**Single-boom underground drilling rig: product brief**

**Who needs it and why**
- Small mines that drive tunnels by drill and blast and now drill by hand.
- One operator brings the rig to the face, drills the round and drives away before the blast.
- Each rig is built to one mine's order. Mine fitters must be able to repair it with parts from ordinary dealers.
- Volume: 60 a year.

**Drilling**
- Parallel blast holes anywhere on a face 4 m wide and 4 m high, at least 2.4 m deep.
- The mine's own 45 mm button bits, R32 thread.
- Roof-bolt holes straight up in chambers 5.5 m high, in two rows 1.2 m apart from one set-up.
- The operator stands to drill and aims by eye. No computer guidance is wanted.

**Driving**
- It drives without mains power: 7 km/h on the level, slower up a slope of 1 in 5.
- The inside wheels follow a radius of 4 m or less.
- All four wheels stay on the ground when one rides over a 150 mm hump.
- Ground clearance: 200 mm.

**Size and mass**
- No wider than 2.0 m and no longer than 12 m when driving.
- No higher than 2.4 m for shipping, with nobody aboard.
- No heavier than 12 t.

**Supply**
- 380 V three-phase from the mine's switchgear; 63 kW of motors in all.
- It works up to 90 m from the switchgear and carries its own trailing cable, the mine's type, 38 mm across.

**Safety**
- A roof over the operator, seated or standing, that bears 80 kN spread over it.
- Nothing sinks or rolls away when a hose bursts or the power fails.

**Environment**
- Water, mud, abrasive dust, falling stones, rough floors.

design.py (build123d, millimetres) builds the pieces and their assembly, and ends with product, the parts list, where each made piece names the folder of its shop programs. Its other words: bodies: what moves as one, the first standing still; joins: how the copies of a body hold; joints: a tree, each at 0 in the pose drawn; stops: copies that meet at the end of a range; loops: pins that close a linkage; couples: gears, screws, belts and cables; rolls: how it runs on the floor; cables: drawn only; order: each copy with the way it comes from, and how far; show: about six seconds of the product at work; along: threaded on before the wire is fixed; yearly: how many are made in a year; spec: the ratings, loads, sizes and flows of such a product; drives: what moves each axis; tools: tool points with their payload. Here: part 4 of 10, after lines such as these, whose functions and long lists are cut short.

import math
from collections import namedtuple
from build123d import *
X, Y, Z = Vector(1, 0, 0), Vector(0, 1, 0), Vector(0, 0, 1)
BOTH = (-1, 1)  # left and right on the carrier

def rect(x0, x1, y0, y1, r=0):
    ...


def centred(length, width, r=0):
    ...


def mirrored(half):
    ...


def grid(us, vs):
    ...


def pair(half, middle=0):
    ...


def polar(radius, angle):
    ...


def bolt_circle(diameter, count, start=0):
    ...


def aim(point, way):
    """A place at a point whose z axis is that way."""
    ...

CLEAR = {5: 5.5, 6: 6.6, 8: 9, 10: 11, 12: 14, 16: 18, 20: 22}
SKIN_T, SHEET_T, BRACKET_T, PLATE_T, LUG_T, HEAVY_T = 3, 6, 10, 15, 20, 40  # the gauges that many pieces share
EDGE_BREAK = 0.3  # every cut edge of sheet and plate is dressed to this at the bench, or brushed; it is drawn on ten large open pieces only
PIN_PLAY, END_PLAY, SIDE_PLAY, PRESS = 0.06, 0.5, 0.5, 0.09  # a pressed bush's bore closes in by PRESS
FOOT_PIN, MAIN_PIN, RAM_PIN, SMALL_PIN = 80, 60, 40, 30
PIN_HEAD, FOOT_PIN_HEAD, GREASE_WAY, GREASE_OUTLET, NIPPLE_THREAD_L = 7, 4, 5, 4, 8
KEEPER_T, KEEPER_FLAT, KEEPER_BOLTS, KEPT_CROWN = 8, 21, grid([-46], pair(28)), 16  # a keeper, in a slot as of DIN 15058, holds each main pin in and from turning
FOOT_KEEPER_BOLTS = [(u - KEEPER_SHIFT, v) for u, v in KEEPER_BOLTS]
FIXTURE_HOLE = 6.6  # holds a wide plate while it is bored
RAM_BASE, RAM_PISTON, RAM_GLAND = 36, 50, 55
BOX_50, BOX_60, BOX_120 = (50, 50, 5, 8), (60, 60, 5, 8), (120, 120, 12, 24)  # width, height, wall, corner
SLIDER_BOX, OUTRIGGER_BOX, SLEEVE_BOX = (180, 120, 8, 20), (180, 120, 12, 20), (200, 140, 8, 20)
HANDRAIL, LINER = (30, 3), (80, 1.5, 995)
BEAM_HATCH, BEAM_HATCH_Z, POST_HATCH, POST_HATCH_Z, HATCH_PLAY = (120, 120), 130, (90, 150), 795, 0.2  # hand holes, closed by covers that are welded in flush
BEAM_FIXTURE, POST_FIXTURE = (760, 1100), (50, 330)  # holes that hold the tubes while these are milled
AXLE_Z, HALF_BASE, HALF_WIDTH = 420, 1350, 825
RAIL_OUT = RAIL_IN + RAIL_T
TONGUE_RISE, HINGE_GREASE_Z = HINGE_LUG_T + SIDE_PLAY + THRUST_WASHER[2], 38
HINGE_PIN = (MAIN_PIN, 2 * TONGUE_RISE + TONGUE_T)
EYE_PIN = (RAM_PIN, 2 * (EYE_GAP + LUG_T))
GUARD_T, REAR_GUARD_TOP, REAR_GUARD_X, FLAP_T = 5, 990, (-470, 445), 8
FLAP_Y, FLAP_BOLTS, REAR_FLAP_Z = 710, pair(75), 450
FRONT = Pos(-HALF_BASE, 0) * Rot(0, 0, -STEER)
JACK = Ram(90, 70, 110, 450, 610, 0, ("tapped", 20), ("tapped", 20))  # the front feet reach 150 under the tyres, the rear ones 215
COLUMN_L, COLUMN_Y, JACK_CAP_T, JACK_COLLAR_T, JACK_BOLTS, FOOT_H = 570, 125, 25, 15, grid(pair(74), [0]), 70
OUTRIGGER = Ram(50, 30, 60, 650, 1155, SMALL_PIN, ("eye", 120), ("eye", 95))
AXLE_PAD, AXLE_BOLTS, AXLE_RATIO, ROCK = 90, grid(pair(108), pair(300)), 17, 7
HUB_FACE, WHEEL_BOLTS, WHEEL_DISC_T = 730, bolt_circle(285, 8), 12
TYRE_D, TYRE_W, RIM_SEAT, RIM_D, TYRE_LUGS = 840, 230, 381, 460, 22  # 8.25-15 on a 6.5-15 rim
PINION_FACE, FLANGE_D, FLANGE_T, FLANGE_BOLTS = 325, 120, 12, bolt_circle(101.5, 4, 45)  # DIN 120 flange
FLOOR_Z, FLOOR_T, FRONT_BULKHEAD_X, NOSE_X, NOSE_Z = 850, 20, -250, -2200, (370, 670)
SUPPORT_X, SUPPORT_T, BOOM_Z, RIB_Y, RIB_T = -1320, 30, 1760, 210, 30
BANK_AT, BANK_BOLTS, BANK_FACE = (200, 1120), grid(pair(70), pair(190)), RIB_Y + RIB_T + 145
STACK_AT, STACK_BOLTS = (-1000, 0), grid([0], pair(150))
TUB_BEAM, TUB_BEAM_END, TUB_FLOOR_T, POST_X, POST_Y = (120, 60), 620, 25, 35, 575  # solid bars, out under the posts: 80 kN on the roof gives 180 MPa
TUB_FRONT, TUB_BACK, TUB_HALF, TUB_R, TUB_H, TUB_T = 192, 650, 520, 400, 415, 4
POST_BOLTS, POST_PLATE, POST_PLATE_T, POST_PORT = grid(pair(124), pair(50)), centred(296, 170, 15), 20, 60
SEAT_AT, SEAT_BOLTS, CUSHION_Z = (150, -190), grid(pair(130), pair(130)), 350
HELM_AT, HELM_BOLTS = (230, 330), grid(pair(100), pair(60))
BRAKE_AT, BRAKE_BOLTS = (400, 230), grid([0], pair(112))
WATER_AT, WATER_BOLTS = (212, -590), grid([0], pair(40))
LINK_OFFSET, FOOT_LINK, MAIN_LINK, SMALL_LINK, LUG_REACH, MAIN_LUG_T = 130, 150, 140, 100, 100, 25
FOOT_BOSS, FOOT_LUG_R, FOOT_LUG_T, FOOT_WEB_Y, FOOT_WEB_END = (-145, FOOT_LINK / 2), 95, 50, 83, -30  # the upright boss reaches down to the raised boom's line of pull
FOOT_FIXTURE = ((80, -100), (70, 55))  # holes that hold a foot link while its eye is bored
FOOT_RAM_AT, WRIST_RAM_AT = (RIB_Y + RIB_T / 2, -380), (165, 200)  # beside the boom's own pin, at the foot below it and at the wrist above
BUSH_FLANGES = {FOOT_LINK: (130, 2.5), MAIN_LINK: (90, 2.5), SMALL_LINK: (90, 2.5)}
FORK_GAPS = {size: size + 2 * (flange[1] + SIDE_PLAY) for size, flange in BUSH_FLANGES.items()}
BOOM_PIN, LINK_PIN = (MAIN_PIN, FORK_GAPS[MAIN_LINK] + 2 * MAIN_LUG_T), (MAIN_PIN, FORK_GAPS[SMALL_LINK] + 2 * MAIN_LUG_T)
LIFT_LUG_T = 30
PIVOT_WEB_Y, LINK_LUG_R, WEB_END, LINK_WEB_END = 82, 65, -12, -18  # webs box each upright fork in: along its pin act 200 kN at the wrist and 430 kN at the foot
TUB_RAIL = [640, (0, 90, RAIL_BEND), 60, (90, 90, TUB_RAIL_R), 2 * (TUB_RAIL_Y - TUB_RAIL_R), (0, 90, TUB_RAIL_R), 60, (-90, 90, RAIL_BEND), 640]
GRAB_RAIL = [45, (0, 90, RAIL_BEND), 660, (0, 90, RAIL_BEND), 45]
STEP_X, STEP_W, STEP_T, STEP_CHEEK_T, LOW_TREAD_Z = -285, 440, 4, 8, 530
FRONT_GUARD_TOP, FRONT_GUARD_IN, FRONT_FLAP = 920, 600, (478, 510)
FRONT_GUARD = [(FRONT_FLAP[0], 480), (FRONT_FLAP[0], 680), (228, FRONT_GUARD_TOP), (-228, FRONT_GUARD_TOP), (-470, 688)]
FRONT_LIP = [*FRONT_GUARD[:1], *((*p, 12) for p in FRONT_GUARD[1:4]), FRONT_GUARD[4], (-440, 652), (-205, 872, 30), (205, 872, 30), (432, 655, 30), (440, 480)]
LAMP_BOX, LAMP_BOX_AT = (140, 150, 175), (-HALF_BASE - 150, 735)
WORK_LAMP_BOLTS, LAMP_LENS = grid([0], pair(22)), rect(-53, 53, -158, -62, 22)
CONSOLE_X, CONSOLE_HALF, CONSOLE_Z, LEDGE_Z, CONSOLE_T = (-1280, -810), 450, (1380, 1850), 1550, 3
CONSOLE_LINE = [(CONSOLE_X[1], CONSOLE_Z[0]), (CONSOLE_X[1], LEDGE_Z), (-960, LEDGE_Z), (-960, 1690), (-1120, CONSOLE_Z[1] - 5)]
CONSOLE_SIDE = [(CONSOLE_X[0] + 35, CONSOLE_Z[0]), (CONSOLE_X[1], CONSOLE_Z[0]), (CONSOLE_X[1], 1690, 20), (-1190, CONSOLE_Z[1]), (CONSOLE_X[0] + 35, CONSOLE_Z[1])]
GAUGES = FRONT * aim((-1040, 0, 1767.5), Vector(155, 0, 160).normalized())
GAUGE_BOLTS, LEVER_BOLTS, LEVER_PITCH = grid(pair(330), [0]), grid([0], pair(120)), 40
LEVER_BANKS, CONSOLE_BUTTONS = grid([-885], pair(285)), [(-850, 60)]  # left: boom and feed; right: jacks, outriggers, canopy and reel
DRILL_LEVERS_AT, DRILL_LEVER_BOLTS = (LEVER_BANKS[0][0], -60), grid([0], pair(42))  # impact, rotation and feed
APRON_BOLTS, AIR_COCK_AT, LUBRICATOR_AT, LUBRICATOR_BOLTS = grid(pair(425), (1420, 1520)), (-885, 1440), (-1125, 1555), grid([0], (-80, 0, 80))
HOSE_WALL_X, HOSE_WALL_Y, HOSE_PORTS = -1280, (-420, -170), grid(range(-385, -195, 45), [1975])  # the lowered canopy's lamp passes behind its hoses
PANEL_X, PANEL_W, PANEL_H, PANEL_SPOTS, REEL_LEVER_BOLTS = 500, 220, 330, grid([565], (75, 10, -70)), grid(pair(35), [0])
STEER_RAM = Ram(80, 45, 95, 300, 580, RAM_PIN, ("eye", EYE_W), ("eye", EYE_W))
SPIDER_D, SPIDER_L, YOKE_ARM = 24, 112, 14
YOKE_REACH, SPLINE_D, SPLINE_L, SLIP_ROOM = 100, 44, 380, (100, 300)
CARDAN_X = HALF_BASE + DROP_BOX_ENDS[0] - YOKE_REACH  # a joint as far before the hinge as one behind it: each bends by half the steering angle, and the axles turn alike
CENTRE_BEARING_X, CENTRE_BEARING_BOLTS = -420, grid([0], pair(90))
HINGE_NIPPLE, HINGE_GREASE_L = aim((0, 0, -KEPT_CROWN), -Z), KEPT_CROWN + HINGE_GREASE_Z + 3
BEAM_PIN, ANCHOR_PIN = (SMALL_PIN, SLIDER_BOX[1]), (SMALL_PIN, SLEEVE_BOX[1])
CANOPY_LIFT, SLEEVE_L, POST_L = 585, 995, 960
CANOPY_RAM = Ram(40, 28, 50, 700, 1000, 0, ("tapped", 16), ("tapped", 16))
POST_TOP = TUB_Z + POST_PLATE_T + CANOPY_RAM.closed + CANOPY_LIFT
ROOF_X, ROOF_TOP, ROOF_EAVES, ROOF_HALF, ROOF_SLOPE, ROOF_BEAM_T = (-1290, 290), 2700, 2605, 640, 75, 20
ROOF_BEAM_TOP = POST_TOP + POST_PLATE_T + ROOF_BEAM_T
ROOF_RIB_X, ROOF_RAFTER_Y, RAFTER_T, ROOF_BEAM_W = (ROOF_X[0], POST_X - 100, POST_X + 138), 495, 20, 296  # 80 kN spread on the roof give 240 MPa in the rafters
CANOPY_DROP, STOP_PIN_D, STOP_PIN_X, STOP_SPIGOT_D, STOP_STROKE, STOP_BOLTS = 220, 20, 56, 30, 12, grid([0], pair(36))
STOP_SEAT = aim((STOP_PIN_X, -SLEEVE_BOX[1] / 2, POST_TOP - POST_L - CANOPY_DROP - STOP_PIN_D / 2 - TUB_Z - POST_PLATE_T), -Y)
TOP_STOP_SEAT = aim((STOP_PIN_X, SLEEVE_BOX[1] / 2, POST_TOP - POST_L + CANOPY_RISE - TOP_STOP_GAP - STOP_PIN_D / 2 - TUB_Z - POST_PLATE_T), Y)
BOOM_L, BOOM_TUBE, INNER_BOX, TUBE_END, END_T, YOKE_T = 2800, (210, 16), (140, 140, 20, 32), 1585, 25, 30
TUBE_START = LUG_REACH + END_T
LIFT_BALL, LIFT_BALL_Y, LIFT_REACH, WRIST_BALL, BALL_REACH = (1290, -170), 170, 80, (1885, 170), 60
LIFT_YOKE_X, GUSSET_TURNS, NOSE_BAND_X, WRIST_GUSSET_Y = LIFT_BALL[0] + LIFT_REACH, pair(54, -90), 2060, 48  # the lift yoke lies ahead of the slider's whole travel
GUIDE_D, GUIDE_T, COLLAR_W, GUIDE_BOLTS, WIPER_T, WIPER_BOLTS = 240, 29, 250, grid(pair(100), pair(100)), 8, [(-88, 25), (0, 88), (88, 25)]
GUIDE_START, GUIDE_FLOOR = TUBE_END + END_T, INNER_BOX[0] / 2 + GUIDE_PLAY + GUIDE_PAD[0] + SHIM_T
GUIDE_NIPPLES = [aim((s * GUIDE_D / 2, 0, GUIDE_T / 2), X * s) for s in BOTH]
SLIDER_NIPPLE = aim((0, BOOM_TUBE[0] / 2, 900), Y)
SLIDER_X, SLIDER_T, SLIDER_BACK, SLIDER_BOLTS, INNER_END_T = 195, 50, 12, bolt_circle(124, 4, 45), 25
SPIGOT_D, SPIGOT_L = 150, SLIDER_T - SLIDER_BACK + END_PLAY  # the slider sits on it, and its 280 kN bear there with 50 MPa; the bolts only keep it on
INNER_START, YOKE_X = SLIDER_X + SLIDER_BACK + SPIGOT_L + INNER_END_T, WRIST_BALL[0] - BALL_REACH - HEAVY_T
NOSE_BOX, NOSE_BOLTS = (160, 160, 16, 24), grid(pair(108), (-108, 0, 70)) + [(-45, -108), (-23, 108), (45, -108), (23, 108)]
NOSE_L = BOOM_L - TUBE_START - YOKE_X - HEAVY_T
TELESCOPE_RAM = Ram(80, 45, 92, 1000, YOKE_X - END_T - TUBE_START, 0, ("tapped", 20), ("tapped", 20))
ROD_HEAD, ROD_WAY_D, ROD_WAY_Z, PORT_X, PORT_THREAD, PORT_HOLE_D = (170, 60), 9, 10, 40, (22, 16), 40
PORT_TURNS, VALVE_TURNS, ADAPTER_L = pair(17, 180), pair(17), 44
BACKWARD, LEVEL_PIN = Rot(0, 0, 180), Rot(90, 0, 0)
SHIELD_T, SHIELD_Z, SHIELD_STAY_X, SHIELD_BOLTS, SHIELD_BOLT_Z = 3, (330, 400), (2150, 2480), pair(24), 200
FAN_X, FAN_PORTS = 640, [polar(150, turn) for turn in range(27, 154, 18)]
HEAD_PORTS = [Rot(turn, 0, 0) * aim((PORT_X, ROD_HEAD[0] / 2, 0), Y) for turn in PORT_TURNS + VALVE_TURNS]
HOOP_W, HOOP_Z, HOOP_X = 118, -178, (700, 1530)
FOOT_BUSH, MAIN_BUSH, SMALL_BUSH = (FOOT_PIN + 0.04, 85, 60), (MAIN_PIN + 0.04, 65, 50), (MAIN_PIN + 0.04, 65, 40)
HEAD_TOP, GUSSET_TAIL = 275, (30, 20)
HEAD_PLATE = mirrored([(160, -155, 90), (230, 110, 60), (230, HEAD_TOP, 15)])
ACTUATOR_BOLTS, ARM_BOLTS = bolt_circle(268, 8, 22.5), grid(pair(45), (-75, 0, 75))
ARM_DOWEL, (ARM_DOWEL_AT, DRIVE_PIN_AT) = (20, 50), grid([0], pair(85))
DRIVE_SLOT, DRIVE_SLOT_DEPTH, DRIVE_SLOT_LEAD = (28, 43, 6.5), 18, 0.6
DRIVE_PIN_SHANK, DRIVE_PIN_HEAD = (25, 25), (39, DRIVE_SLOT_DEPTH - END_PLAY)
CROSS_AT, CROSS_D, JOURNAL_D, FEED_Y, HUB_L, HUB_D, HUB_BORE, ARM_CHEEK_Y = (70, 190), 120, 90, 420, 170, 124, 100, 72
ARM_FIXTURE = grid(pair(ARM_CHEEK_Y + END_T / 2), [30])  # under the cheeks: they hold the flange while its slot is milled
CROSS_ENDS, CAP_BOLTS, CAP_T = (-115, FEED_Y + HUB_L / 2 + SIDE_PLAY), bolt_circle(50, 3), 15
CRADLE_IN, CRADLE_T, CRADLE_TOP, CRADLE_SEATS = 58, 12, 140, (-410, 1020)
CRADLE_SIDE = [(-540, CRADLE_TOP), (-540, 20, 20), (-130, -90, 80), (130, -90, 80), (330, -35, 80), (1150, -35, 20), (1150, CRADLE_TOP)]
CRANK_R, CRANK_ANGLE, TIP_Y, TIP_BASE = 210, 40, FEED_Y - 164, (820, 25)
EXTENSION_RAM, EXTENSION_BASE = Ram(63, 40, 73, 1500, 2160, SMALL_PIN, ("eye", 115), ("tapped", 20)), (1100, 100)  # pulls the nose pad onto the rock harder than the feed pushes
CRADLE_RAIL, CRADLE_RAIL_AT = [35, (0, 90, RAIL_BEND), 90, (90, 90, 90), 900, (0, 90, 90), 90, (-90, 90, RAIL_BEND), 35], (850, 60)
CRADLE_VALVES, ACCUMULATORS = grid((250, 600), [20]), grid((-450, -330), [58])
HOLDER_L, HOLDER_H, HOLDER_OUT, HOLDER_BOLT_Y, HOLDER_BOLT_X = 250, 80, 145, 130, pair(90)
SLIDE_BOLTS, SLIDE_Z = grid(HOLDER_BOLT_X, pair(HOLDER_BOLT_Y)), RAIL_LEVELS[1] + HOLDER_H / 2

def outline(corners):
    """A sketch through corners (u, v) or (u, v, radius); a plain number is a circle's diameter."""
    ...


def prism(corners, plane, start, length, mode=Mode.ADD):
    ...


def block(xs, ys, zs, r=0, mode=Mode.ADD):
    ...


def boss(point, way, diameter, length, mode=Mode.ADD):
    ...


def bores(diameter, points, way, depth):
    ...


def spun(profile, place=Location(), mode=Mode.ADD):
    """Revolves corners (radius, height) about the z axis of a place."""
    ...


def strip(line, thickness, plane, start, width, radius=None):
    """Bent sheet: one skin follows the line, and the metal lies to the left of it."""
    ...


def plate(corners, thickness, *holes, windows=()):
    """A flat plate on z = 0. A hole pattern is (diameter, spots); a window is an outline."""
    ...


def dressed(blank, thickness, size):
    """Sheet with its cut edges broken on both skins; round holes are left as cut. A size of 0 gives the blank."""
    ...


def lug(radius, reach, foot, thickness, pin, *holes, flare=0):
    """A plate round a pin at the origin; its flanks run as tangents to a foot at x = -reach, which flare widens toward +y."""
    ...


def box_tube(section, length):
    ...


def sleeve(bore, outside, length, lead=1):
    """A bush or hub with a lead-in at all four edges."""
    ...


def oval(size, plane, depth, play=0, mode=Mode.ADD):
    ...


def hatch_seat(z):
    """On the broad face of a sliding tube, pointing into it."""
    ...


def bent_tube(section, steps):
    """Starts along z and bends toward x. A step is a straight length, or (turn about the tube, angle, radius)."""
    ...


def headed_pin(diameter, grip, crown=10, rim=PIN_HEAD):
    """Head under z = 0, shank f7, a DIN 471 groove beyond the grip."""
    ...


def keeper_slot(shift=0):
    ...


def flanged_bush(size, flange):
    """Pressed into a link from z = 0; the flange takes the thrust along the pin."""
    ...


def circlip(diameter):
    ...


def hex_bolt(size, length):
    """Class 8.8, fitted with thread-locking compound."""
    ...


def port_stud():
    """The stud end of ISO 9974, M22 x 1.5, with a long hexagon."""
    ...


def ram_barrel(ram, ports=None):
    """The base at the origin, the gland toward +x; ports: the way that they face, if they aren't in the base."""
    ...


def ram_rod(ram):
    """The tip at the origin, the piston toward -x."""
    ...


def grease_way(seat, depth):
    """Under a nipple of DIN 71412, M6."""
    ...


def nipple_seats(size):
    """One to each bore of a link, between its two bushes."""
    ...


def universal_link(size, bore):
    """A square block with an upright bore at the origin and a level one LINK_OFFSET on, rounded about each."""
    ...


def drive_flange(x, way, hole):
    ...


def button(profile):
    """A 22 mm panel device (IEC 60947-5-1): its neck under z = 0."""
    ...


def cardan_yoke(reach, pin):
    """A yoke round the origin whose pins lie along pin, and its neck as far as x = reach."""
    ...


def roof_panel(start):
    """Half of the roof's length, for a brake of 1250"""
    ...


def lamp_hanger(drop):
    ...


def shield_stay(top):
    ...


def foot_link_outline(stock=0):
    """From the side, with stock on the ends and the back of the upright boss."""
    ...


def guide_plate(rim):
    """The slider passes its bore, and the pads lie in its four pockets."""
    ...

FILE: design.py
def make_driving_panel():
    with BuildPart() as panel:
        strip([(TUB_BACK - TUB_T, PANEL_H), (PANEL_X, PANEL_H), (PANEL_X, 0)], CONSOLE_T, Plane.XZ, -PANEL_W / 2, PANEL_W)
        bores(22.5, [(*p, PANEL_H) for p in PANEL_SPOTS], -Z, CONSOLE_T)
        bores(CLEAR[8], [Vector(*PANEL_SPOTS[2], PANEL_H) + Vector(p) for p in REEL_LEVER_BOLTS], -Z, CONSOLE_T)
    return panel.part


def make_tub_rail():
    return bent_tube(HANDRAIL, TUB_RAIL)


def make_top_tread():
    with BuildPart() as piece:
        strip([(-RAIL_OUT + 8, FLOOR_Z + STEP_T), (-765, FLOOR_Z + STEP_T), (-765, FLOOR_Z - 40)], STEP_T, Plane.YZ, -STEP_W / 2, STEP_W)
    return piece.part


def make_step_cheek():
    return plate([(-750, FLOOR_Z), (-RAIL_OUT, FLOOR_Z), (-RAIL_OUT, FLOOR_Z - 70), (-556, FLOOR_Z - 70, 20), (-625, LOW_TREAD_Z - 42), (-HALF_WIDTH, LOW_TREAD_Z - 42),
        (-HALF_WIDTH, LOW_TREAD_Z)], STEP_CHEEK_T)


def make_low_tread():
    with BuildPart() as piece:
        width = STEP_W - 24 - STEP_CHEEK_T
        strip([(-630, LOW_TREAD_Z - 40), (-630, LOW_TREAD_Z), (-HALF_WIDTH, LOW_TREAD_Z), (-HALF_WIDTH, LOW_TREAD_Z - 40)], STEP_T, Plane.YZ, -width / 2, width)
    return piece.part


def make_mudguard_stay():
    with BuildPart() as piece:
        box_tube(BOX_50, FRONT_GUARD_IN - GUARD_T - RAIL_OUT)
    return piece.part


def make_front_mudguard_lip():
    return plate(FRONT_LIP, GUARD_T)


def make_front_mudguard():
    with BuildPart() as piece:
        width = HALF_WIDTH - GUARD_T - FRONT_GUARD_IN
        strip(FRONT_GUARD, GUARD_T, Plane.XZ, -width / 2, width)
        bores(CLEAR[8], [(FRONT_FLAP[0], y, FRONT_FLAP[1]) for y in FLAP_BOLTS], -X, GUARD_T)
    return piece.part


def make_headlamp_hood():
    with BuildPart() as piece:
        length, width, height = LAMP_BOX
        strip([(length / 2, 0), (length / 2, height), (-length / 2, height)], STEP_T, Plane.XZ, STEP_T - width / 2, width - 2 * STEP_T)
        bores(CLEAR[8], [(u, v, height) for u, v in WORK_LAMP_BOLTS], -Z, STEP_T)
        bores(16, [(length / 2, 0, 25)], -X, STEP_T)
    return piece.part


def make_headlamp_cheek():
    return plate([(-LAMP_BOX[0] / 2, 0), (LAMP_BOX[0] / 2, 0), (LAMP_BOX[0] / 2, LAMP_BOX[2], 10), (-LAMP_BOX[0] / 2, LAMP_BOX[2])], STEP_T)


def make_console_leg():
    with BuildPart() as piece:
        box_tube(BOX_50, CONSOLE_Z[1] - 760)
    return piece.part


def make_console_side():
    return plate(CONSOLE_SIDE, GUARD_T)


def make_left_console_side():
    return plate(CONSOLE_SIDE, GUARD_T, (CLEAR[8], [(LUBRICATOR_AT[0], LUBRICATOR_AT[1] + v) for _, v in LUBRICATOR_BOLTS]), (50, [AIR_COCK_AT]), (14, [(-930, 1685)]))


def make_cock_plate():
    return plate(rect(*pair(45), -40, 95, 6), GUARD_T, (22.5, [(0, 0)]))


def make_air_cock():
    with BuildPart() as piece:
        button([(8, 8), (8, 20), (28, 20), (28, 32, 5), (0, 32)])
    return piece.part


def make_shank_lubricator():
    with BuildPart() as piece:
        block(pair(20), pair(95), (-18, 0), 6)
        spun([(0, -110), (40, -110, 20), (40, 40), (45, 40), (45, 85, 6), (14, 85), (14, 105), (0, 105)], aim((0, 0, -56), Y))
        bores(8, LUBRICATOR_BOLTS, -Z, 13)
    return piece.part


def make_console_desk():
    with BuildPart() as piece:
        strip(CONSOLE_LINE, CONSOLE_T, Plane.XZ, -CONSOLE_HALF, 2 * CONSOLE_HALF)
        slope = Plane(FRONT.inverse() * GAUGES)
        bores(CLEAR[8], [slope.from_local_coords(p) for p in GAUGE_BOLTS], -slope.z_dir, CONSOLE_T + 1)
        bores(30, [slope.origin], -slope.z_dir, CONSOLE_T + 1)
        bores(CLEAR[8], [(x, y + v, LEDGE_Z) for x, y in LEVER_BANKS for _, v in LEVER_BOLTS], -Z, CONSOLE_T)
        bores(60, [(*p, LEDGE_Z) for p in LEVER_BANKS], -Z, CONSOLE_T)
        bores(CLEAR[8], [(DRILL_LEVERS_AT[0], DRILL_LEVERS_AT[1] + v, LEDGE_Z) for _, v in DRILL_LEVER_BOLTS], -Z, CONSOLE_T)
        bores(40, [(*DRILL_LEVERS_AT, LEDGE_Z)], -Z, CONSOLE_T)
        bores(22.5, [(*p, LEDGE_Z) for p in CONSOLE_BUTTONS], -Z, CONSOLE_T)
        bores(CLEAR[8], [(CONSOLE_X[1], *p) for p in APRON_BOLTS], -X, CONSOLE_T)
        prism(rect(*pair(390), 1410, 1505, 20), Plane.YZ, CONSOLE_X[1] - CONSOLE_T, CONSOLE_T, Mode.SUBTRACT)  # to reach the pilot hoses
    return piece.part


def make_apron_cover():
    return plate(rect(*pair(CONSOLE_HALF - 8), CONSOLE_Z[0] + 5, LEDGE_Z - 12, 6), SKIN_T, (CLEAR[8], APRON_BOLTS))


def make_console_top():
    return plate([(x, y, *r) for y, x, *r in mirrored([(460, -1060, 15), (460, -1460, 15), (330, -1460, 15), (280, SUPPORT_X + SUPPORT_T)])], SHEET_T,
        windows=[rect(-1245, -1180, -398, -232, 12), rect(-1230, -1165, *pair(140), 20)])


def make_hose_wall():
    (left, right), foot = HOSE_WALL_Y, CONSOLE_Z[1] + SHEET_T
    return plate([(left, foot), (right, foot), (right, 2015, 15), (left, 2015, 15)], BRACKET_T, (30, HOSE_PORTS))


def make_valve_bank():
    with BuildPart() as piece:
        block(pair(100), pair(210), (0, 15), 10)
        for v in range(-140, 141, 40):
            block((-130, 150), pair(18, v), (15, 120), 6)
            boss((-170, v, 70), X, 30, 380)  # spool caps
            for u in (-50, 60):
                boss((u, v, 120), Z, 28, 25)
        block(pair(80), pair(160), (15, 100))
        bores(CLEAR[12], BANK_BOLTS, Z, 15)
    return piece.part


def make_drilling_valve_block():
    with BuildPart() as piece:
        block(pair(110), pair(175), (0, 12), 10)
        block(pair(100), pair(120), (12, 440), 10)
        for y, z in grid(pair(60), (100, 220, 340)):
            boss((100, y, z), X, 50, 45)
        bores(CLEAR[12], STACK_BOLTS, Z, 12)
    return piece.part


def lever_bank(count, bolts):
    with BuildPart() as piece:
        block(pair(50), pair(count * LEVER_PITCH / 2), (0, 60), 8)
        for k in range(count):
            spun([(0, 60), (17, 60), (6, 100), (5, 220), (13, 235), (13, 265, 8), (0, 265)], Pos(10, (k - (count - 1) / 2) * LEVER_PITCH))
        bores(8, bolts, Z, 16)
    return piece.part


def make_lever_valve():
    return lever_bank(8, LEVER_BOLTS)


def make_drilling_lever_valve():
    return lever_bank(3, DRILL_LEVER_BOLTS)


def make_reel_lever_valve():
    return lever_bank(1, REEL_LEVER_BOLTS)


def make_gauge_panel():
    with BuildPart() as piece:
        block(pair(420), pair(75), (0, 18), 10)
        for u in range(-300, 301, 120):
            spun([(0, 18), (36, 18), (36, 32), (31, 32), (31, 28), (0, 28)], Pos(u, 0))
        bores(8, GAUGE_BOLTS, Z, 15)
    return piece.part


def make_start_switch():
    with BuildPart() as piece:
        button([(14, 8), (14, 18, 3), (0, 18)])
    return piece.part


def make_seat():
    with BuildPart() as piece:
        block(pair(155), pair(155), (0, 10), 15)
        block(pair(100), pair(100), (10, CUSHION_Z - 120), 30)
        prism([(-200, CUSHION_Z - 120, 20), (220, CUSHION_Z - 120, 30), (230, CUSHION_Z, 45), (-100, CUSHION_Z - 20, 30), (-150, 880, 35), (-235, 880, 35)], Plane.YZ, -205, 410)
        bores(CLEAR[10], SEAT_BOLTS, Z, 10)
    return piece.part


def make_steering_column():
    with BuildPart() as piece:
        block(pair(120), pair(80), (0, 10), 15)
        block(pair(65), pair(60), (10, 200), 15)
        boss((0, 0, 200), Z, 70, 440)
        wheel = Pos(0, 0, 620) * Rot(30, 0, 0) * Pos(0, 0, 80)
        with Locations(wheel):
            Torus(150, 14)
            Box(300, 36, 12)
            Cylinder(28, 90, align=(Align.CENTER, Align.CENTER, Align.MAX))
        prism([(-70, 0), (-70, 110), (-190, 20), (-190, 0)], Plane.YZ, -40, 80)
        bores(CLEAR[10], HELM_BOLTS, Z, 10)
    return piece.part


def make_brake_valve():
    with BuildPart() as piece:
        block(pair(40), pair(130), (0, 10), 10)
        prism([(-90, 10), (-90, 25), (25, 110), (25, 10)], Plane.YZ, -40, 80)  # pedal
        block(pair(35), (25, 90), (10, 130), 8)
        spun([(0, 130), (8, 130), (8, 260), (22, 265), (22, 285, 8), (0, 285)], Pos(0, 58))  # parking knob
        bores(CLEAR[10], BRAKE_BOLTS, Z, 10)
    return piece.part


def make_water_valve():
    with BuildPart() as piece:
        block(pair(22), pair(55), (0, 10), 8)
        spun([(0, 10), (18, 10), (18, 150), (28, 160), (28, 260), (18, 270), (18, 330), (24, 330), (24, 370), (0, 370)])
        boss((0, 0, 210), -Y, 45, 70)
        block(pair(10), (-78, -70), (190, 340), 3)
        bores(CLEAR[10], WATER_BOLTS, Z, 10)
    return piece.part


def make_steering_barrel():
    with BuildPart() as piece:
        ram_barrel(STEER_RAM, Z)
    return piece.part


def make_steering_rod():
    return ram_rod(STEER_RAM)


def make_eye_pin():
    return headed_pin(*EYE_PIN)


def make_circlip_40():
    return circlip(40)


def make_hinge_pin():
    r, head, tip = (MAIN_PIN - PIN_PLAY) / 2, MAIN_PIN / 2 + PIN_HEAD, HINGE_PIN[1] + 2
    with BuildPart() as piece:
        spun([(0, -KEPT_CROWN), (head - 1, -KEPT_CROWN), (head, 1 - KEPT_CROWN), (head, 0), (r, 0), (r, tip - 2), (r - 1, tip), (0, tip)])
        keeper_slot()
        grease_way(HINGE_NIPPLE, HINGE_GREASE_L)
        bores(GREASE_OUTLET, [(0, 0, HINGE_GREASE_Z)], Y, r)
    return piece.part


def make_pin_keeper():
    return plate(rect(-62, -KEEPER_FLAT - 0.2, *pair(42), 4), KEEPER_T, (CLEAR[10], KEEPER_BOLTS))


def make_circlip_60():
    return circlip(60)


def make_cardan_rear_half():
    with BuildPart() as piece:
        cardan_yoke(SLIP_ROOM[0], Y)
        prism(bolt_circle(SPLINE_D, 6), Plane.YZ, SLIP_ROOM[0], SPLINE_L - SLIP_ROOM[0])
    return piece.part


def make_cardan_spider():
    with BuildPart() as piece:
        for pin in (Y, Z):
            for diameter, length in ((SPIDER_D, SPIDER_L), (32, SPIDER_L - 2 * YOKE_ARM - 0.2)):
                boss(-pin * length / 2, pin, diameter, length)
        Box(36, 36, 36)
    return piece.part


def make_cardan_front_half():
    with BuildPart() as piece:
        cardan_yoke(SLIP_ROOM[1], Y)
        prism(bolt_circle(SPLINE_D + 0.2, 6), Plane.YZ, SLIP_ROOM[0], SLIP_ROOM[1], Mode.SUBTRACT)
    return piece.part


def make_cardan_flange_yoke():
    with BuildPart() as piece:
        cardan_yoke(YOKE_REACH, Z)
        drive_flange(YOKE_REACH, -X, CLEAR[10])
    return piece.part


def make_front_cardan():
    rear, front = -CARDAN_X - YOKE_REACH, PINION_FACE - HALF_BASE
    with BuildPart() as piece:
        boss((front, 0, 0), X, 60, rear - front)
        boss((front, 0, 0), X, 76, 160)
        for x in pair(20.1, CENTRE_BEARING_X):
            boss((x - 5, 0, 0), X, 72, 10)
        drive_flange(front, X, CLEAR[10])
        drive_flange(rear, -X, 10)
    return piece.part


def make_centre_bearing():
    with BuildPart() as piece:
        prism(mirrored([(62, -62, 60), (62, AXLE_PAD)]), Plane.YZ, -15, 30)
        block(pair(20), pair(110), (AXLE_PAD - 15, AXLE_PAD), 8)
        bores(60.2, [(-15, 0, 0)], X, 30)
        bores(CLEAR[12], [(*p, AXLE_PAD) for p in CENTRE_BEARING_BOLTS], -Z, 15)
    return piece.part


def make_outrigger_barrel():
    with BuildPart() as piece:
        ram_barrel(OUTRIGGER)
    return piece.part


def make_outrigger_rod():
    return ram_rod(OUTRIGGER)


def make_beam_pin():
    return headed_pin(*BEAM_PIN)


def make_anchor_pin():
    return headed_pin(*ANCHOR_PIN)


def make_jack_barrel():
    with BuildPart() as piece:
        prism(centred(184, 116, 45), Plane.YZ, COLUMN_L + JACK_COLLAR_T, JACK_COLLAR_T)  # gland flange
        bores(CLEAR[12], [(COLUMN_L, *p) for p in JACK_BOLTS], X, 2 * JACK_COLLAR_T)
        boss((RAM_BASE, 0, 0), X, JACK.tube, COLUMN_L + JACK_COLLAR_T - RAM_BASE)
        block((210, 320), (45, 88), (-5, 55), 6)  # holding valve
        boss((60, 54, 30), X, 16, 480)
        for x in (60, 540):
            prism(bolt_circle(30, 6), Plane(aim((x, 35, 30), Y)), 0, 36)  # banjo fittings
        for x, z in grid((225, 305), (8, 42)):
            boss((x, 88, z), Y, 13, 5)
        ram_barrel(JACK)
        bores(JACK.rod + 0.2, [(RAM_BASE, 0, 0)], X, JACK.closed)
    return piece.part


def make_jack_rod():
    return ram_rod(JACK)


def make_bolt_m12x30():
    return hex_bolt(12, 30)


def make_jack_foot():
    with BuildPart() as piece:
        seat = JACK.rod / 2 + 0.1
        spun([(25, 0), (97, 0), (99, 2), (99, 16), (62, 36), (50, 40), (50, FOOT_H - 2), (48, FOOT_H), (seat + 1, FOOT_H), (seat, FOOT_H - 1), (seat, FOOT_H - 10),
            (11, FOOT_H - 10), (11, 35), (25, 35)])
    return piece.part


def make_post_plate():
    return plate(POST_PLATE, POST_PLATE_T, (CLEAR[16], [(0, 0), *POST_BOLTS]), (30, [(POST_PORT, 0)]))


def make_post_sleeve():
    with BuildPart() as piece:
        box_tube(SLEEVE_BOX, SLEEVE_L)
        for seat, (diameter, spots) in grid((STOP_SEAT, TOP_STOP_SEAT), ((STOP_SPIGOT_D, [(0, 0)]), (8, STOP_BOLTS))):
            bores(diameter, [(seat * Pos(*p)).position for p in spots], -Plane(seat).z_dir, SLEEVE_BOX[2])
    return piece.part


def make_canopy_stop_body():
    with BuildPart() as piece:
        block(pair(20), pair(48), (0, 8), 12)
        boss((0, 0, 0), Z, 38, 45)
        boss((0, 0, 0), -Z, STOP_SPIGOT_D - 0.1, SLEEVE_BOX[2])
        bores(STOP_PIN_D + 0.1, [(0, 0, -SLEEVE_BOX[2])], Z, 48)
        bores(12.1, [(0, 0)], Z, 45)
        bores(CLEAR[8], STOP_BOLTS, Z, 8)
    return piece.part


def make_canopy_stop_pin():
    r, tip, shoulder = STOP_PIN_D / 2, -SLEEVE_BOX[2] - STOP_STROKE, 40 - STOP_STROKE
    with BuildPart() as piece:
        spun([(0, tip), (r - 1, tip), (r, tip + 1), (r, shoulder), (6, shoulder), (6, 45), (12, 45), (12, 55), (21, 58), (21, 68, 5), (0, 68)])
    return piece.part

def make_grab_rail():
    return bent_tube(HANDRAIL, GRAB_RAIL)


def make_canopy_post():
    with BuildPart() as piece:
        box_tube(SLIDER_BOX, POST_L)
        oval(POST_HATCH, Plane(hatch_seat(POST_HATCH_Z)), SLIDER_BOX[2], mode=Mode.SUBTRACT)
        bores(FIXTURE_HOLE, [hatch_seat(z).position for z in POST_FIXTURE], Y, SLIDER_BOX[1])
    return piece.part


def make_post_cover():
    with BuildPart() as piece:
        oval(POST_HATCH, Plane.XY, SLIDER_BOX[2], HATCH_PLAY)
    return piece.part


def make_canopy_barrel():
    with BuildPart() as piece:
        ram_barrel(CANOPY_RAM)
    return piece.part


def make_canopy_rod():
    return ram_rod(CANOPY_RAM)


def make_roof_beam():
    return plate(centred(ROOF_BEAM_W, 2 * ROOF_HALF + 20, 15), ROOF_BEAM_T, (16, [(u, y + v) for y in pair(POST_Y) for u, v in POST_BOLTS]), (50, grid([0], pair(POST_Y))),
        windows=[centred(150, 860, 40)])


def make_roof_rib():
    return plate(mirrored([(ROOF_HALF - 10, ROOF_BEAM_TOP), (ROOF_HALF - ROOF_SLOPE - 12, ROOF_TOP - SHEET_T)]), BRACKET_T, (30, [(380, 2650)]))


def make_roof_web():
    return plate(rect(ROOF_RIB_X[1] + BRACKET_T, ROOF_RIB_X[2], ROOF_BEAM_TOP, ROOF_TOP - SHEET_T), RAFTER_T)


def make_roof_gusset():
    root, tip, top = ROOF_RIB_X[2] + BRACKET_T, ROOF_X[1] - BRACKET_T, ROOF_TOP - SHEET_T
    return plate([(root, ROOF_BEAM_TOP), (root + 50, ROOF_BEAM_TOP), (tip, top - 50), (tip, top), (root, top)], BRACKET_T)


def make_roof_rafter():
    nose, heel, top = ROOF_RIB_X[0] + BRACKET_T, POST_X - ROOF_BEAM_W / 2, ROOF_TOP - SHEET_T  # the heel bears on the edges of roof beam and post plate
    return plate([(nose, 2640), (heel - 60, 2545, 100), (heel, POST_TOP), (heel, ROOF_BEAM_TOP), (ROOF_RIB_X[1], ROOF_BEAM_TOP), (ROOF_RIB_X[1], top), (nose, top)], RAFTER_T)


def make_rear_roof_panel(edge=EDGE_BREAK):
    with BuildPart() as piece:
        roof_panel(sum(ROOF_X) / 2)
    return dressed(piece.part, SHEET_T, edge)


def make_front_roof_panel(edge=EDGE_BREAK):
    with BuildPart() as piece:
        roof_panel(ROOF_X[0])
    return dressed(piece.part, SHEET_T, edge)


def make_work_lamp():
    with BuildPart() as piece:
        lamp_hanger(65)
        prism(rect(-60, 60, -165, -55, 28), Plane.YZ, -60, 95)
        prism(LAMP_LENS, Plane.YZ, -58, 5, Mode.SUBTRACT)
        prism(rect(-48, 48, -153, -67, 18), Plane.YZ, -60, 2, Mode.SUBTRACT)
    return piece.part


def make_work_lamp_lens():
    with BuildPart() as piece:
        prism(LAMP_LENS, Plane.YZ, -58, 5)
    return piece.part


def make_lamp_grommet():
    with BuildPart() as piece:
        spun([(5, -2), (10, -2), (10, 0), (7.9, 0), (7.9, STEP_T), (8.8, STEP_T), (7.5, 7), (5, 7)])
    return piece.part


def make_beacon():
    with BuildPart() as piece:
        lamp_hanger(130)
        spun([(0, -125), (55, -125), (55, -160), (48, -160), (45, -240, 25), (0, -240)])
    return piece.part


def make_mud_flap():
    return plate(rect(-108, 108, -210, 20, 6), FLAP_T, (CLEAR[8], grid(FLAP_BOLTS, [0])))


def make_flap_strip():
    return plate(centred(216, 40, 4), SKIN_T, (CLEAR[8], grid(FLAP_BOLTS, [0])))


def make_bolt_m8x25():
    return hex_bolt(8, 25)


def make_wheel_rim():
    with BuildPart() as piece:
        r, lip, out, back = RIM_SEAT / 2, RIM_D / 2, HALF_WIDTH - HUB_FACE - 8, HALF_WIDTH - TYRE_W - HUB_FACE + 8
        spun([(115.2, 0), (r - 12, 0), (r - 12, back), (lip, back), (lip, back + 14), (r, back + 14), (r, out - 14), (lip, out - 14), (lip, out, 6), (r + 17, out + 2),
            (r + 15, out - 6), (r + 11, out - 6), (r + 9, out + 6, 4), (r - 8, out + 6, 4), (r - 14, WHEEL_DISC_T), (115.2, WHEEL_DISC_T)])  # flange and lock ring
        bores(CLEAR[20], WHEEL_BOLTS, Z, WHEEL_DISC_T)
    return piece.part


def make_tyre():
    with BuildPart() as piece:
        r, half = TYRE_D / 2, TYRE_W / 2
        wall = [(half - 22, RIM_SEAT / 2), (half - 22, RIM_D / 2 + 1), (half - 6, RIM_D / 2 + 10), (half, 320, 200), (half - 10, r, 28)]
        spun([(radius, z, *round_) for z, radius, *round_ in mirrored(wall)])
        groove = extrude(Plane.XZ * outline([(r + 5, 14), (r - 22, 14), (r - 24, half - 24), (r - 70, half + 5), (r + 5, half + 5)]), 19, both=True, mode=Mode.PRIVATE)
        with Locations(*(Rot(0, 0, 180 * k / TYRE_LUGS) * Rot(180 * k, 0, 0) for k in range(2 * TYRE_LUGS))):
            add(groove, mode=Mode.SUBTRACT)
    return piece.part


def make_bolt_m20x35():
    return hex_bolt(20, 35)


def make_boom_tube():
    with BuildPart() as piece:
        boss((0, 0, 0), Z, BOOM_TUBE[0], TUBE_END - TUBE_START)
        bores(BOOM_TUBE[0] - 2 * BOOM_TUBE[1], [(0, 0)], Z, TUBE_END)
        grease_way(SLIDER_NIPPLE, 2 * BOOM_TUBE[1])
        for turn in PORT_TURNS + VALVE_TURNS:
            bores(PORT_HOLE_D, [(0, 0, PORT_X)], Vector(polar(1, turn)), BOOM_TUBE[0])
    return piece.part


def make_lift_yoke():  # the hose bundle passes between its ears
    return plate(mirrored([(60, -175, 40), (85, -250, 15), (250, -250, 20), (250, -85, 25), (125, 40, 8)]), HEAVY_T, (BOOM_TUBE[0] + 0.2, [(0, 0)]))


def make_yoke_gusset():  # it ends on the guide ring, where the tube is hardly bent
    length = TUBE_END - LIFT_YOKE_X - HEAVY_T
    return plate([(0, 0), (length, 0), (length, 15), (15, 170), (0, 170)], YOKE_T)


def make_ball_lug():
    return lug(46, BALL_REACH, 100, LUG_T, RAM_PIN)


def make_lift_lug():
    return lug(62, LIFT_REACH, 130, LIFT_LUG_T, MAIN_PIN)


def make_hose_fan():
    with BuildPart() as piece:
        with BuildSketch():
            Circle(180)
            Circle(BOOM_TUBE[0] / 2 + 0.1, mode=Mode.SUBTRACT)
            add(outline(rect(-200, 200, 35, 200)), mode=Mode.INTERSECT)
        extrude(amount=BRACKET_T)
        bores(30, FAN_PORTS, Z, BRACKET_T)
    return piece.part


def make_hose_hoop():
    with BuildPart() as piece:
        with BuildSketch():
            for width, mode in ((HOOP_W + 2 * PLATE_T, Mode.ADD), (HOOP_W, Mode.SUBTRACT)):
                SlotCenterPoint((0, HOOP_Z / 2), (0, HOOP_Z), width, mode=mode)
            Circle(BOOM_TUBE[0] / 2 + 0.05, mode=Mode.SUBTRACT)
        extrude(amount=PLATE_T)
    return piece.part


def make_boom_stiffener():
    return plate(rect(FAN_X + 60, TUBE_END, -12, 12), BRACKET_T)


def make_fork_plate():
    return plate(mirrored([(55, -115, 30), (128, -80, 10), (128, 115, 45)]), END_T, (CLEAR[20], [(0, 0)]))


def make_main_lug():
    return lug(62, LUG_REACH, 148, MAIN_LUG_T, MAIN_PIN, (10, KEEPER_BOLTS))


def make_boom_lug():
    return lug(FOOT_LINK / 2, LUG_REACH, 154, HEAVY_T, FOOT_PIN, (10, FOOT_KEEPER_BOLTS), (FIXTURE_HOLE, grid([-75], pair(55))))


def make_guide_ring():
    return plate(GUIDE_D, END_T, (BOOM_TUBE[0] - 2 * BOOM_TUBE[1] + 1, [(0, 0)]))


def make_guide_housing():
    with BuildPart() as piece:
        add(guide_plate(GUIDE_D))
        for seat in GUIDE_NIPPLES:
            grease_way(seat, GUIDE_D / 2 - GUIDE_FLOOR)
    return piece.part


def make_boom_collar():
    with BuildPart() as piece:
        add(guide_plate(centred(COLLAR_W, COLLAR_W, 25)))
        bores(CLEAR[16], GUIDE_BOLTS, Z, GUIDE_T)
    return piece.part


def make_inner_tube():
    with BuildPart() as piece:
        box_tube(INNER_BOX, YOKE_X - INNER_START)
    return piece.part


def make_inner_end_plate():
    bore, rim, r, tip = TELESCOPE_RAM.tube / 2 + 3, 86, (SPIGOT_D - PIN_PLAY) / 2, INNER_END_T + SPIGOT_L
    with BuildPart() as piece:
        spun([(bore + 1, 0), (rim - 1, 0), (rim, 1), (rim, INNER_END_T), (r, INNER_END_T), (r, tip - 1.5), (r - 1.5, tip), (bore + 1, tip), (bore, tip - 1), (bore, 1)])
        bores(12, [(*p, tip) for p in SLIDER_BOLTS], -Z, 28)
    return piece.part


def make_inner_flange():  # the tube runs through it, and is welded on both sides
    return plate(centred(264, 264, 25), HEAVY_T, (20, NOSE_BOLTS), windows=[centred(INNER_BOX[0] + 0.4, INNER_BOX[1] + 0.4, INNER_BOX[3])])


def make_inner_plug():  # the telescope cylinder pushes on it
    width, _, wall, corner = INNER_BOX
    return plate(centred(width - 2 * wall - 0.2, width - 2 * wall - 0.2, corner - wall), END_T, (CLEAR[20], [(0, 0)]))


def make_telescope_slider():  # with play for the raw bore
    bore, seat, rim = TELESCOPE_RAM.tube / 2 + 3, SPIGOT_D / 2, BOOM_TUBE[0] / 2 - BOOM_TUBE[1] - 0.8
    with BuildPart() as slider:
        spun([(bore + 1, 0), (rim - 2, 0), (rim, 2), (rim, SLIDER_T - 2), (rim - 2, SLIDER_T), (seat + 1, SLIDER_T), (seat, SLIDER_T - 1), (seat, SLIDER_BACK), (bore, SLIDER_BACK), (bore, 1)])
        bores(CLEAR[12], SLIDER_BOLTS, Z, SLIDER_BACK)
    return slider.part


def make_bolt_m16x55():
    return hex_bolt(16, 55)


def make_telescope_barrel():
    with BuildPart() as piece:
        ram_barrel(TELESCOPE_RAM)
    return piece.part


def make_telescope_rod():  # its head at the origin, the piston toward +x; the valves' own drillings are left out
    piston = TELESCOPE_RAM.closed - RAM_BASE - RAM_PISTON
    with BuildPart() as rod:
        add(BACKWARD * ram_rod(TELESCOPE_RAM))
        boss((0, 0, 0), X, *ROD_HEAD)
        bores(TELESCOPE_RAM.tip[1], [(0, 0, 0)], X, RAM_BASE - 4)
        for port in HEAD_PORTS:
            bores(PORT_THREAD[0], [port.position], -Plane(port).z_dir, PORT_THREAD[1] + 2)
        for z, end in zip(pair(ROD_WAY_Z), (piston - 8, piston + RAM_PISTON)):
            bores(ROD_WAY_D, [(PORT_X, 0, z)], X, end - PORT_X)
        bores(ROD_WAY_D - 1, [(piston - 14, 0, -ROD_WAY_Z)], -Z, TELESCOPE_RAM.rod)
    return rod.part


def make_hose_adapter():
    with BuildPart() as adapter:
        port_stud()
        boss((0, 0, 0), Z, 20, ADAPTER_L)
        bores(ROD_WAY_D, [(0, 0, ADAPTER_L)], -Z, ADAPTER_L + PORT_THREAD[1])
    return adapter.part


def make_valve_cartridge():
    with BuildPart() as valve:
        port_stud()
        boss((0, 0, 0), Z, 14, 42)
    return valve.part


def make_nose_tube():
    with BuildPart() as piece:
        box_tube(NOSE_BOX, NOSE_L)
    return piece.part


def make_nose_band():
    return plate(centred(188, 188, 30), LUG_T, windows=[centred(NOSE_BOX[0] + 0.4, NOSE_BOX[1] + 0.4, NOSE_BOX[3] - 1)])


def make_wrist_yoke():
    return plate(mirrored([(132, -132, 25), (132, 20, 30), (230, 110, 25), (230, 224, 10)]), HEAVY_T, (50, [(0, 0)]), (CLEAR[20], NOSE_BOLTS),
        (12, grid(SHIELD_BOLTS, [SHIELD_BOLT_Z])))


def make_wrist_gusset():  # braces the yoke's ears, under the shield
    root, tip, foot = YOKE_X + HEAVY_T, NOSE_BAND_X, NOSE_BOX[1] / 2
    return plate([(root, foot), (tip, foot), (tip, foot + 12), (root + 15, 218), (root, 218)], PLATE_T)


def make_nose_fork_plate():
    return plate(centred(BOOM_PIN[1] + 16, 176, 30), END_T)  # its corners clear the wrist cylinders at full tilt and swing


def make_rear_shield_stay():
    with BuildPart() as piece:
        shield_stay(SHIELD_Z[0])
    return piece.part


def make_front_shield_stay():
    with BuildPart() as piece:
        shield_stay(SHIELD_Z[1])
    return piece.part


def make_main_link():
    return universal_link(MAIN_LINK, MAIN_BUSH[1])


def make_foot_link():
    r, height = FOOT_LINK / 2, FOOT_BOSS[1] - FOOT_BOSS[0]
    with BuildPart() as link:
        extrude(Plane.XZ * foot_link_outline(), r, both=True)
        block((-r, 0), pair(r), FOOT_BOSS, mode=Mode.SUBTRACT)
        boss((0, 0, FOOT_BOSS[0]), Z, FOOT_LINK, height)
        bores(FOOT_BUSH[1], [(0, 0, FOOT_BOSS[0])], Z, height)
        bores(FOOT_BUSH[1], [(LINK_OFFSET, -r, 0)], Y, FOOT_LINK)
        bores(FIXTURE_HOLE, [(x, -r, z) for x, z in FOOT_FIXTURE], Y, FOOT_LINK)
        for seat in nipple_seats(FOOT_LINK):
            grease_way(seat, r)
    return link.part


def make_main_bush():
    return flanged_bush(MAIN_BUSH, BUSH_FLANGES[MAIN_LINK])


def make_foot_bush():
    return flanged_bush(FOOT_BUSH, BUSH_FLANGES[FOOT_LINK])


def make_cylinder_link():
    return universal_link(SMALL_LINK, SMALL_BUSH[1])


def make_small_bush():
    return flanged_bush(SMALL_BUSH, BUSH_FLANGES[SMALL_LINK])


def make_head_plate():
    return plate(HEAD_PLATE, YOKE_T, (20, ACTUATOR_BOLTS))


def make_link_lug():
    return lug(LINK_LUG_R, LUG_REACH, 2 * LINK_LUG_R, MAIN_LUG_T, LINK_PIN[0])


def make_link_web():
    return plate(rect(-LUG_REACH, LINK_WEB_END, *pair(FORK_GAPS[SMALL_LINK] / 2)), BRACKET_T)


def make_head_gusset():  # stands on the upper pivot lug and closes the inner side of a link's fork; its weld ends are wrapped and ground
    foot, sill = BOOM_PIN[1] / 2, WRIST_RAM_AT[1] - FORK_GAPS[SMALL_LINK] / 2
    return plate([(-GUSSET_TAIL[0], foot), (LUG_REACH, foot), (LUG_REACH, HEAD_TOP), (0, HEAD_TOP), (0, sill, 3), (-GUSSET_TAIL[1], sill, 5)], YOKE_T)


def make_head_rib():
    return plate([(0, -50), (15, -50), (95, 60, 30), (95, 150, 30), (15, 265), (0, 265)], LUG_T)


def make_roll_flange(slotted=True):
    with BuildPart() as piece:
        add(plate(244, END_T, (CLEAR[20], ARM_BOLTS), (ARM_DOWEL[0], [ARM_DOWEL_AT]), (FIXTURE_HOLE, ARM_FIXTURE)))
        if slotted:
            prism(centred(*DRIVE_SLOT), Plane(DRIVE_PIN_AT), 0, DRIVE_SLOT_DEPTH, Mode.SUBTRACT)
            chamfer(piece.edges(Select.LAST).group_by(Axis.Z)[0], DRIVE_SLOT_LEAD)
    return piece.part


def make_drive_pin():
    (shank, length), (head, crown) = DRIVE_PIN_SHANK, DRIVE_PIN_HEAD
    r, flat = (shank - PIN_PLAY) / 2, (DRIVE_SLOT[0] - PIN_PLAY) / 2
    with BuildPart() as piece:
        spun([(0, -crown), (head / 2 - 1, -crown), (head / 2, 1 - crown), (head / 2, 0), (r, 0), (r, length - 1.5), (r - 1, length), (0, length)])
        for s in BOTH:
            block(pair(head), sorted((s * flat, s * head)), (-crown, 0), mode=Mode.SUBTRACT)
    return piece.part


def make_arm_dowel():
    with BuildPart() as piece:
        boss((0, 0, 0), Z, ARM_DOWEL[0] + 0.02, ARM_DOWEL[1])
        chamfer(piece.edges().filter_by(GeomType.CIRCLE), 1)
    return piece.part


def make_roll_arm_cheek():
    return plate([(0, -70), (45, -70, 20), (160, 120, 60), (160, 290, 80), (-20, 290, 80), (-20, 165, 30), (0, 130)], END_T, (CROSS_D + 0.4, [CROSS_AT]))


def make_cross_shaft():
    with BuildPart() as piece:
        (z0, z1), shoulder, r, j = CROSS_ENDS, FEED_Y - HUB_L / 2 - SIDE_PLAY, CROSS_D / 2, JOURNAL_D / 2 - 0.03
        spun([(0, z0), (r - 3, z0), (r, z0 + 3), (r, shoulder), (j, shoulder), (j, z1 - 2), (j - 1, z1), (0, z1)])
        bores(12, [(*p, z1) for p in CAP_BOLTS], -Z, 28)
    return piece.part


def make_tip_crank():
    with BuildPart() as piece:
        add(lug(45, CRANK_R - 15, 114, LUG_T, RAM_PIN))
        bores(CROSS_D + 0.2, [(-CRANK_R, 0)], Z, LUG_T)
    return piece.part


def make_cradle_hub():
    with BuildPart() as piece:
        sleeve(HUB_BORE, HUB_D, HUB_L)
        bores(6, [(0, 0, HUB_L / 2)], -Y, HUB_D)
    return piece.part


def make_cradle_side():
    return plate(CRADLE_SIDE, CRADLE_T, (HUB_D + 0.4, [(0, 0)]), (SMALL_PIN + 0.25, [EXTENSION_BASE]), (8, [(x + u, z) for x, z in CRADLE_VALVES for u in pair(50)]),
        (8, [(x, z + 42) for x, z in ACCUMULATORS]))


def make_cradle_web():
    return plate(centred(760, 2 * CRADLE_IN), BRACKET_T)


def make_cradle_seat():
    return plate(centred(HOLDER_L + 10, 2 * HOLDER_OUT, 10), PLATE_T, (CLEAR[12], SLIDE_BOLTS))


def make_tip_bracket():
    with BuildPart() as piece:
        box_tube(BOX_120, 150)
    return piece.part


def make_tip_lug():
    return lug(42, BOX_120[0] / 2, 72, LUG_T, RAM_PIN)


def make_cradle_guard():
    return bent_tube(HANDRAIL, CRADLE_RAIL)
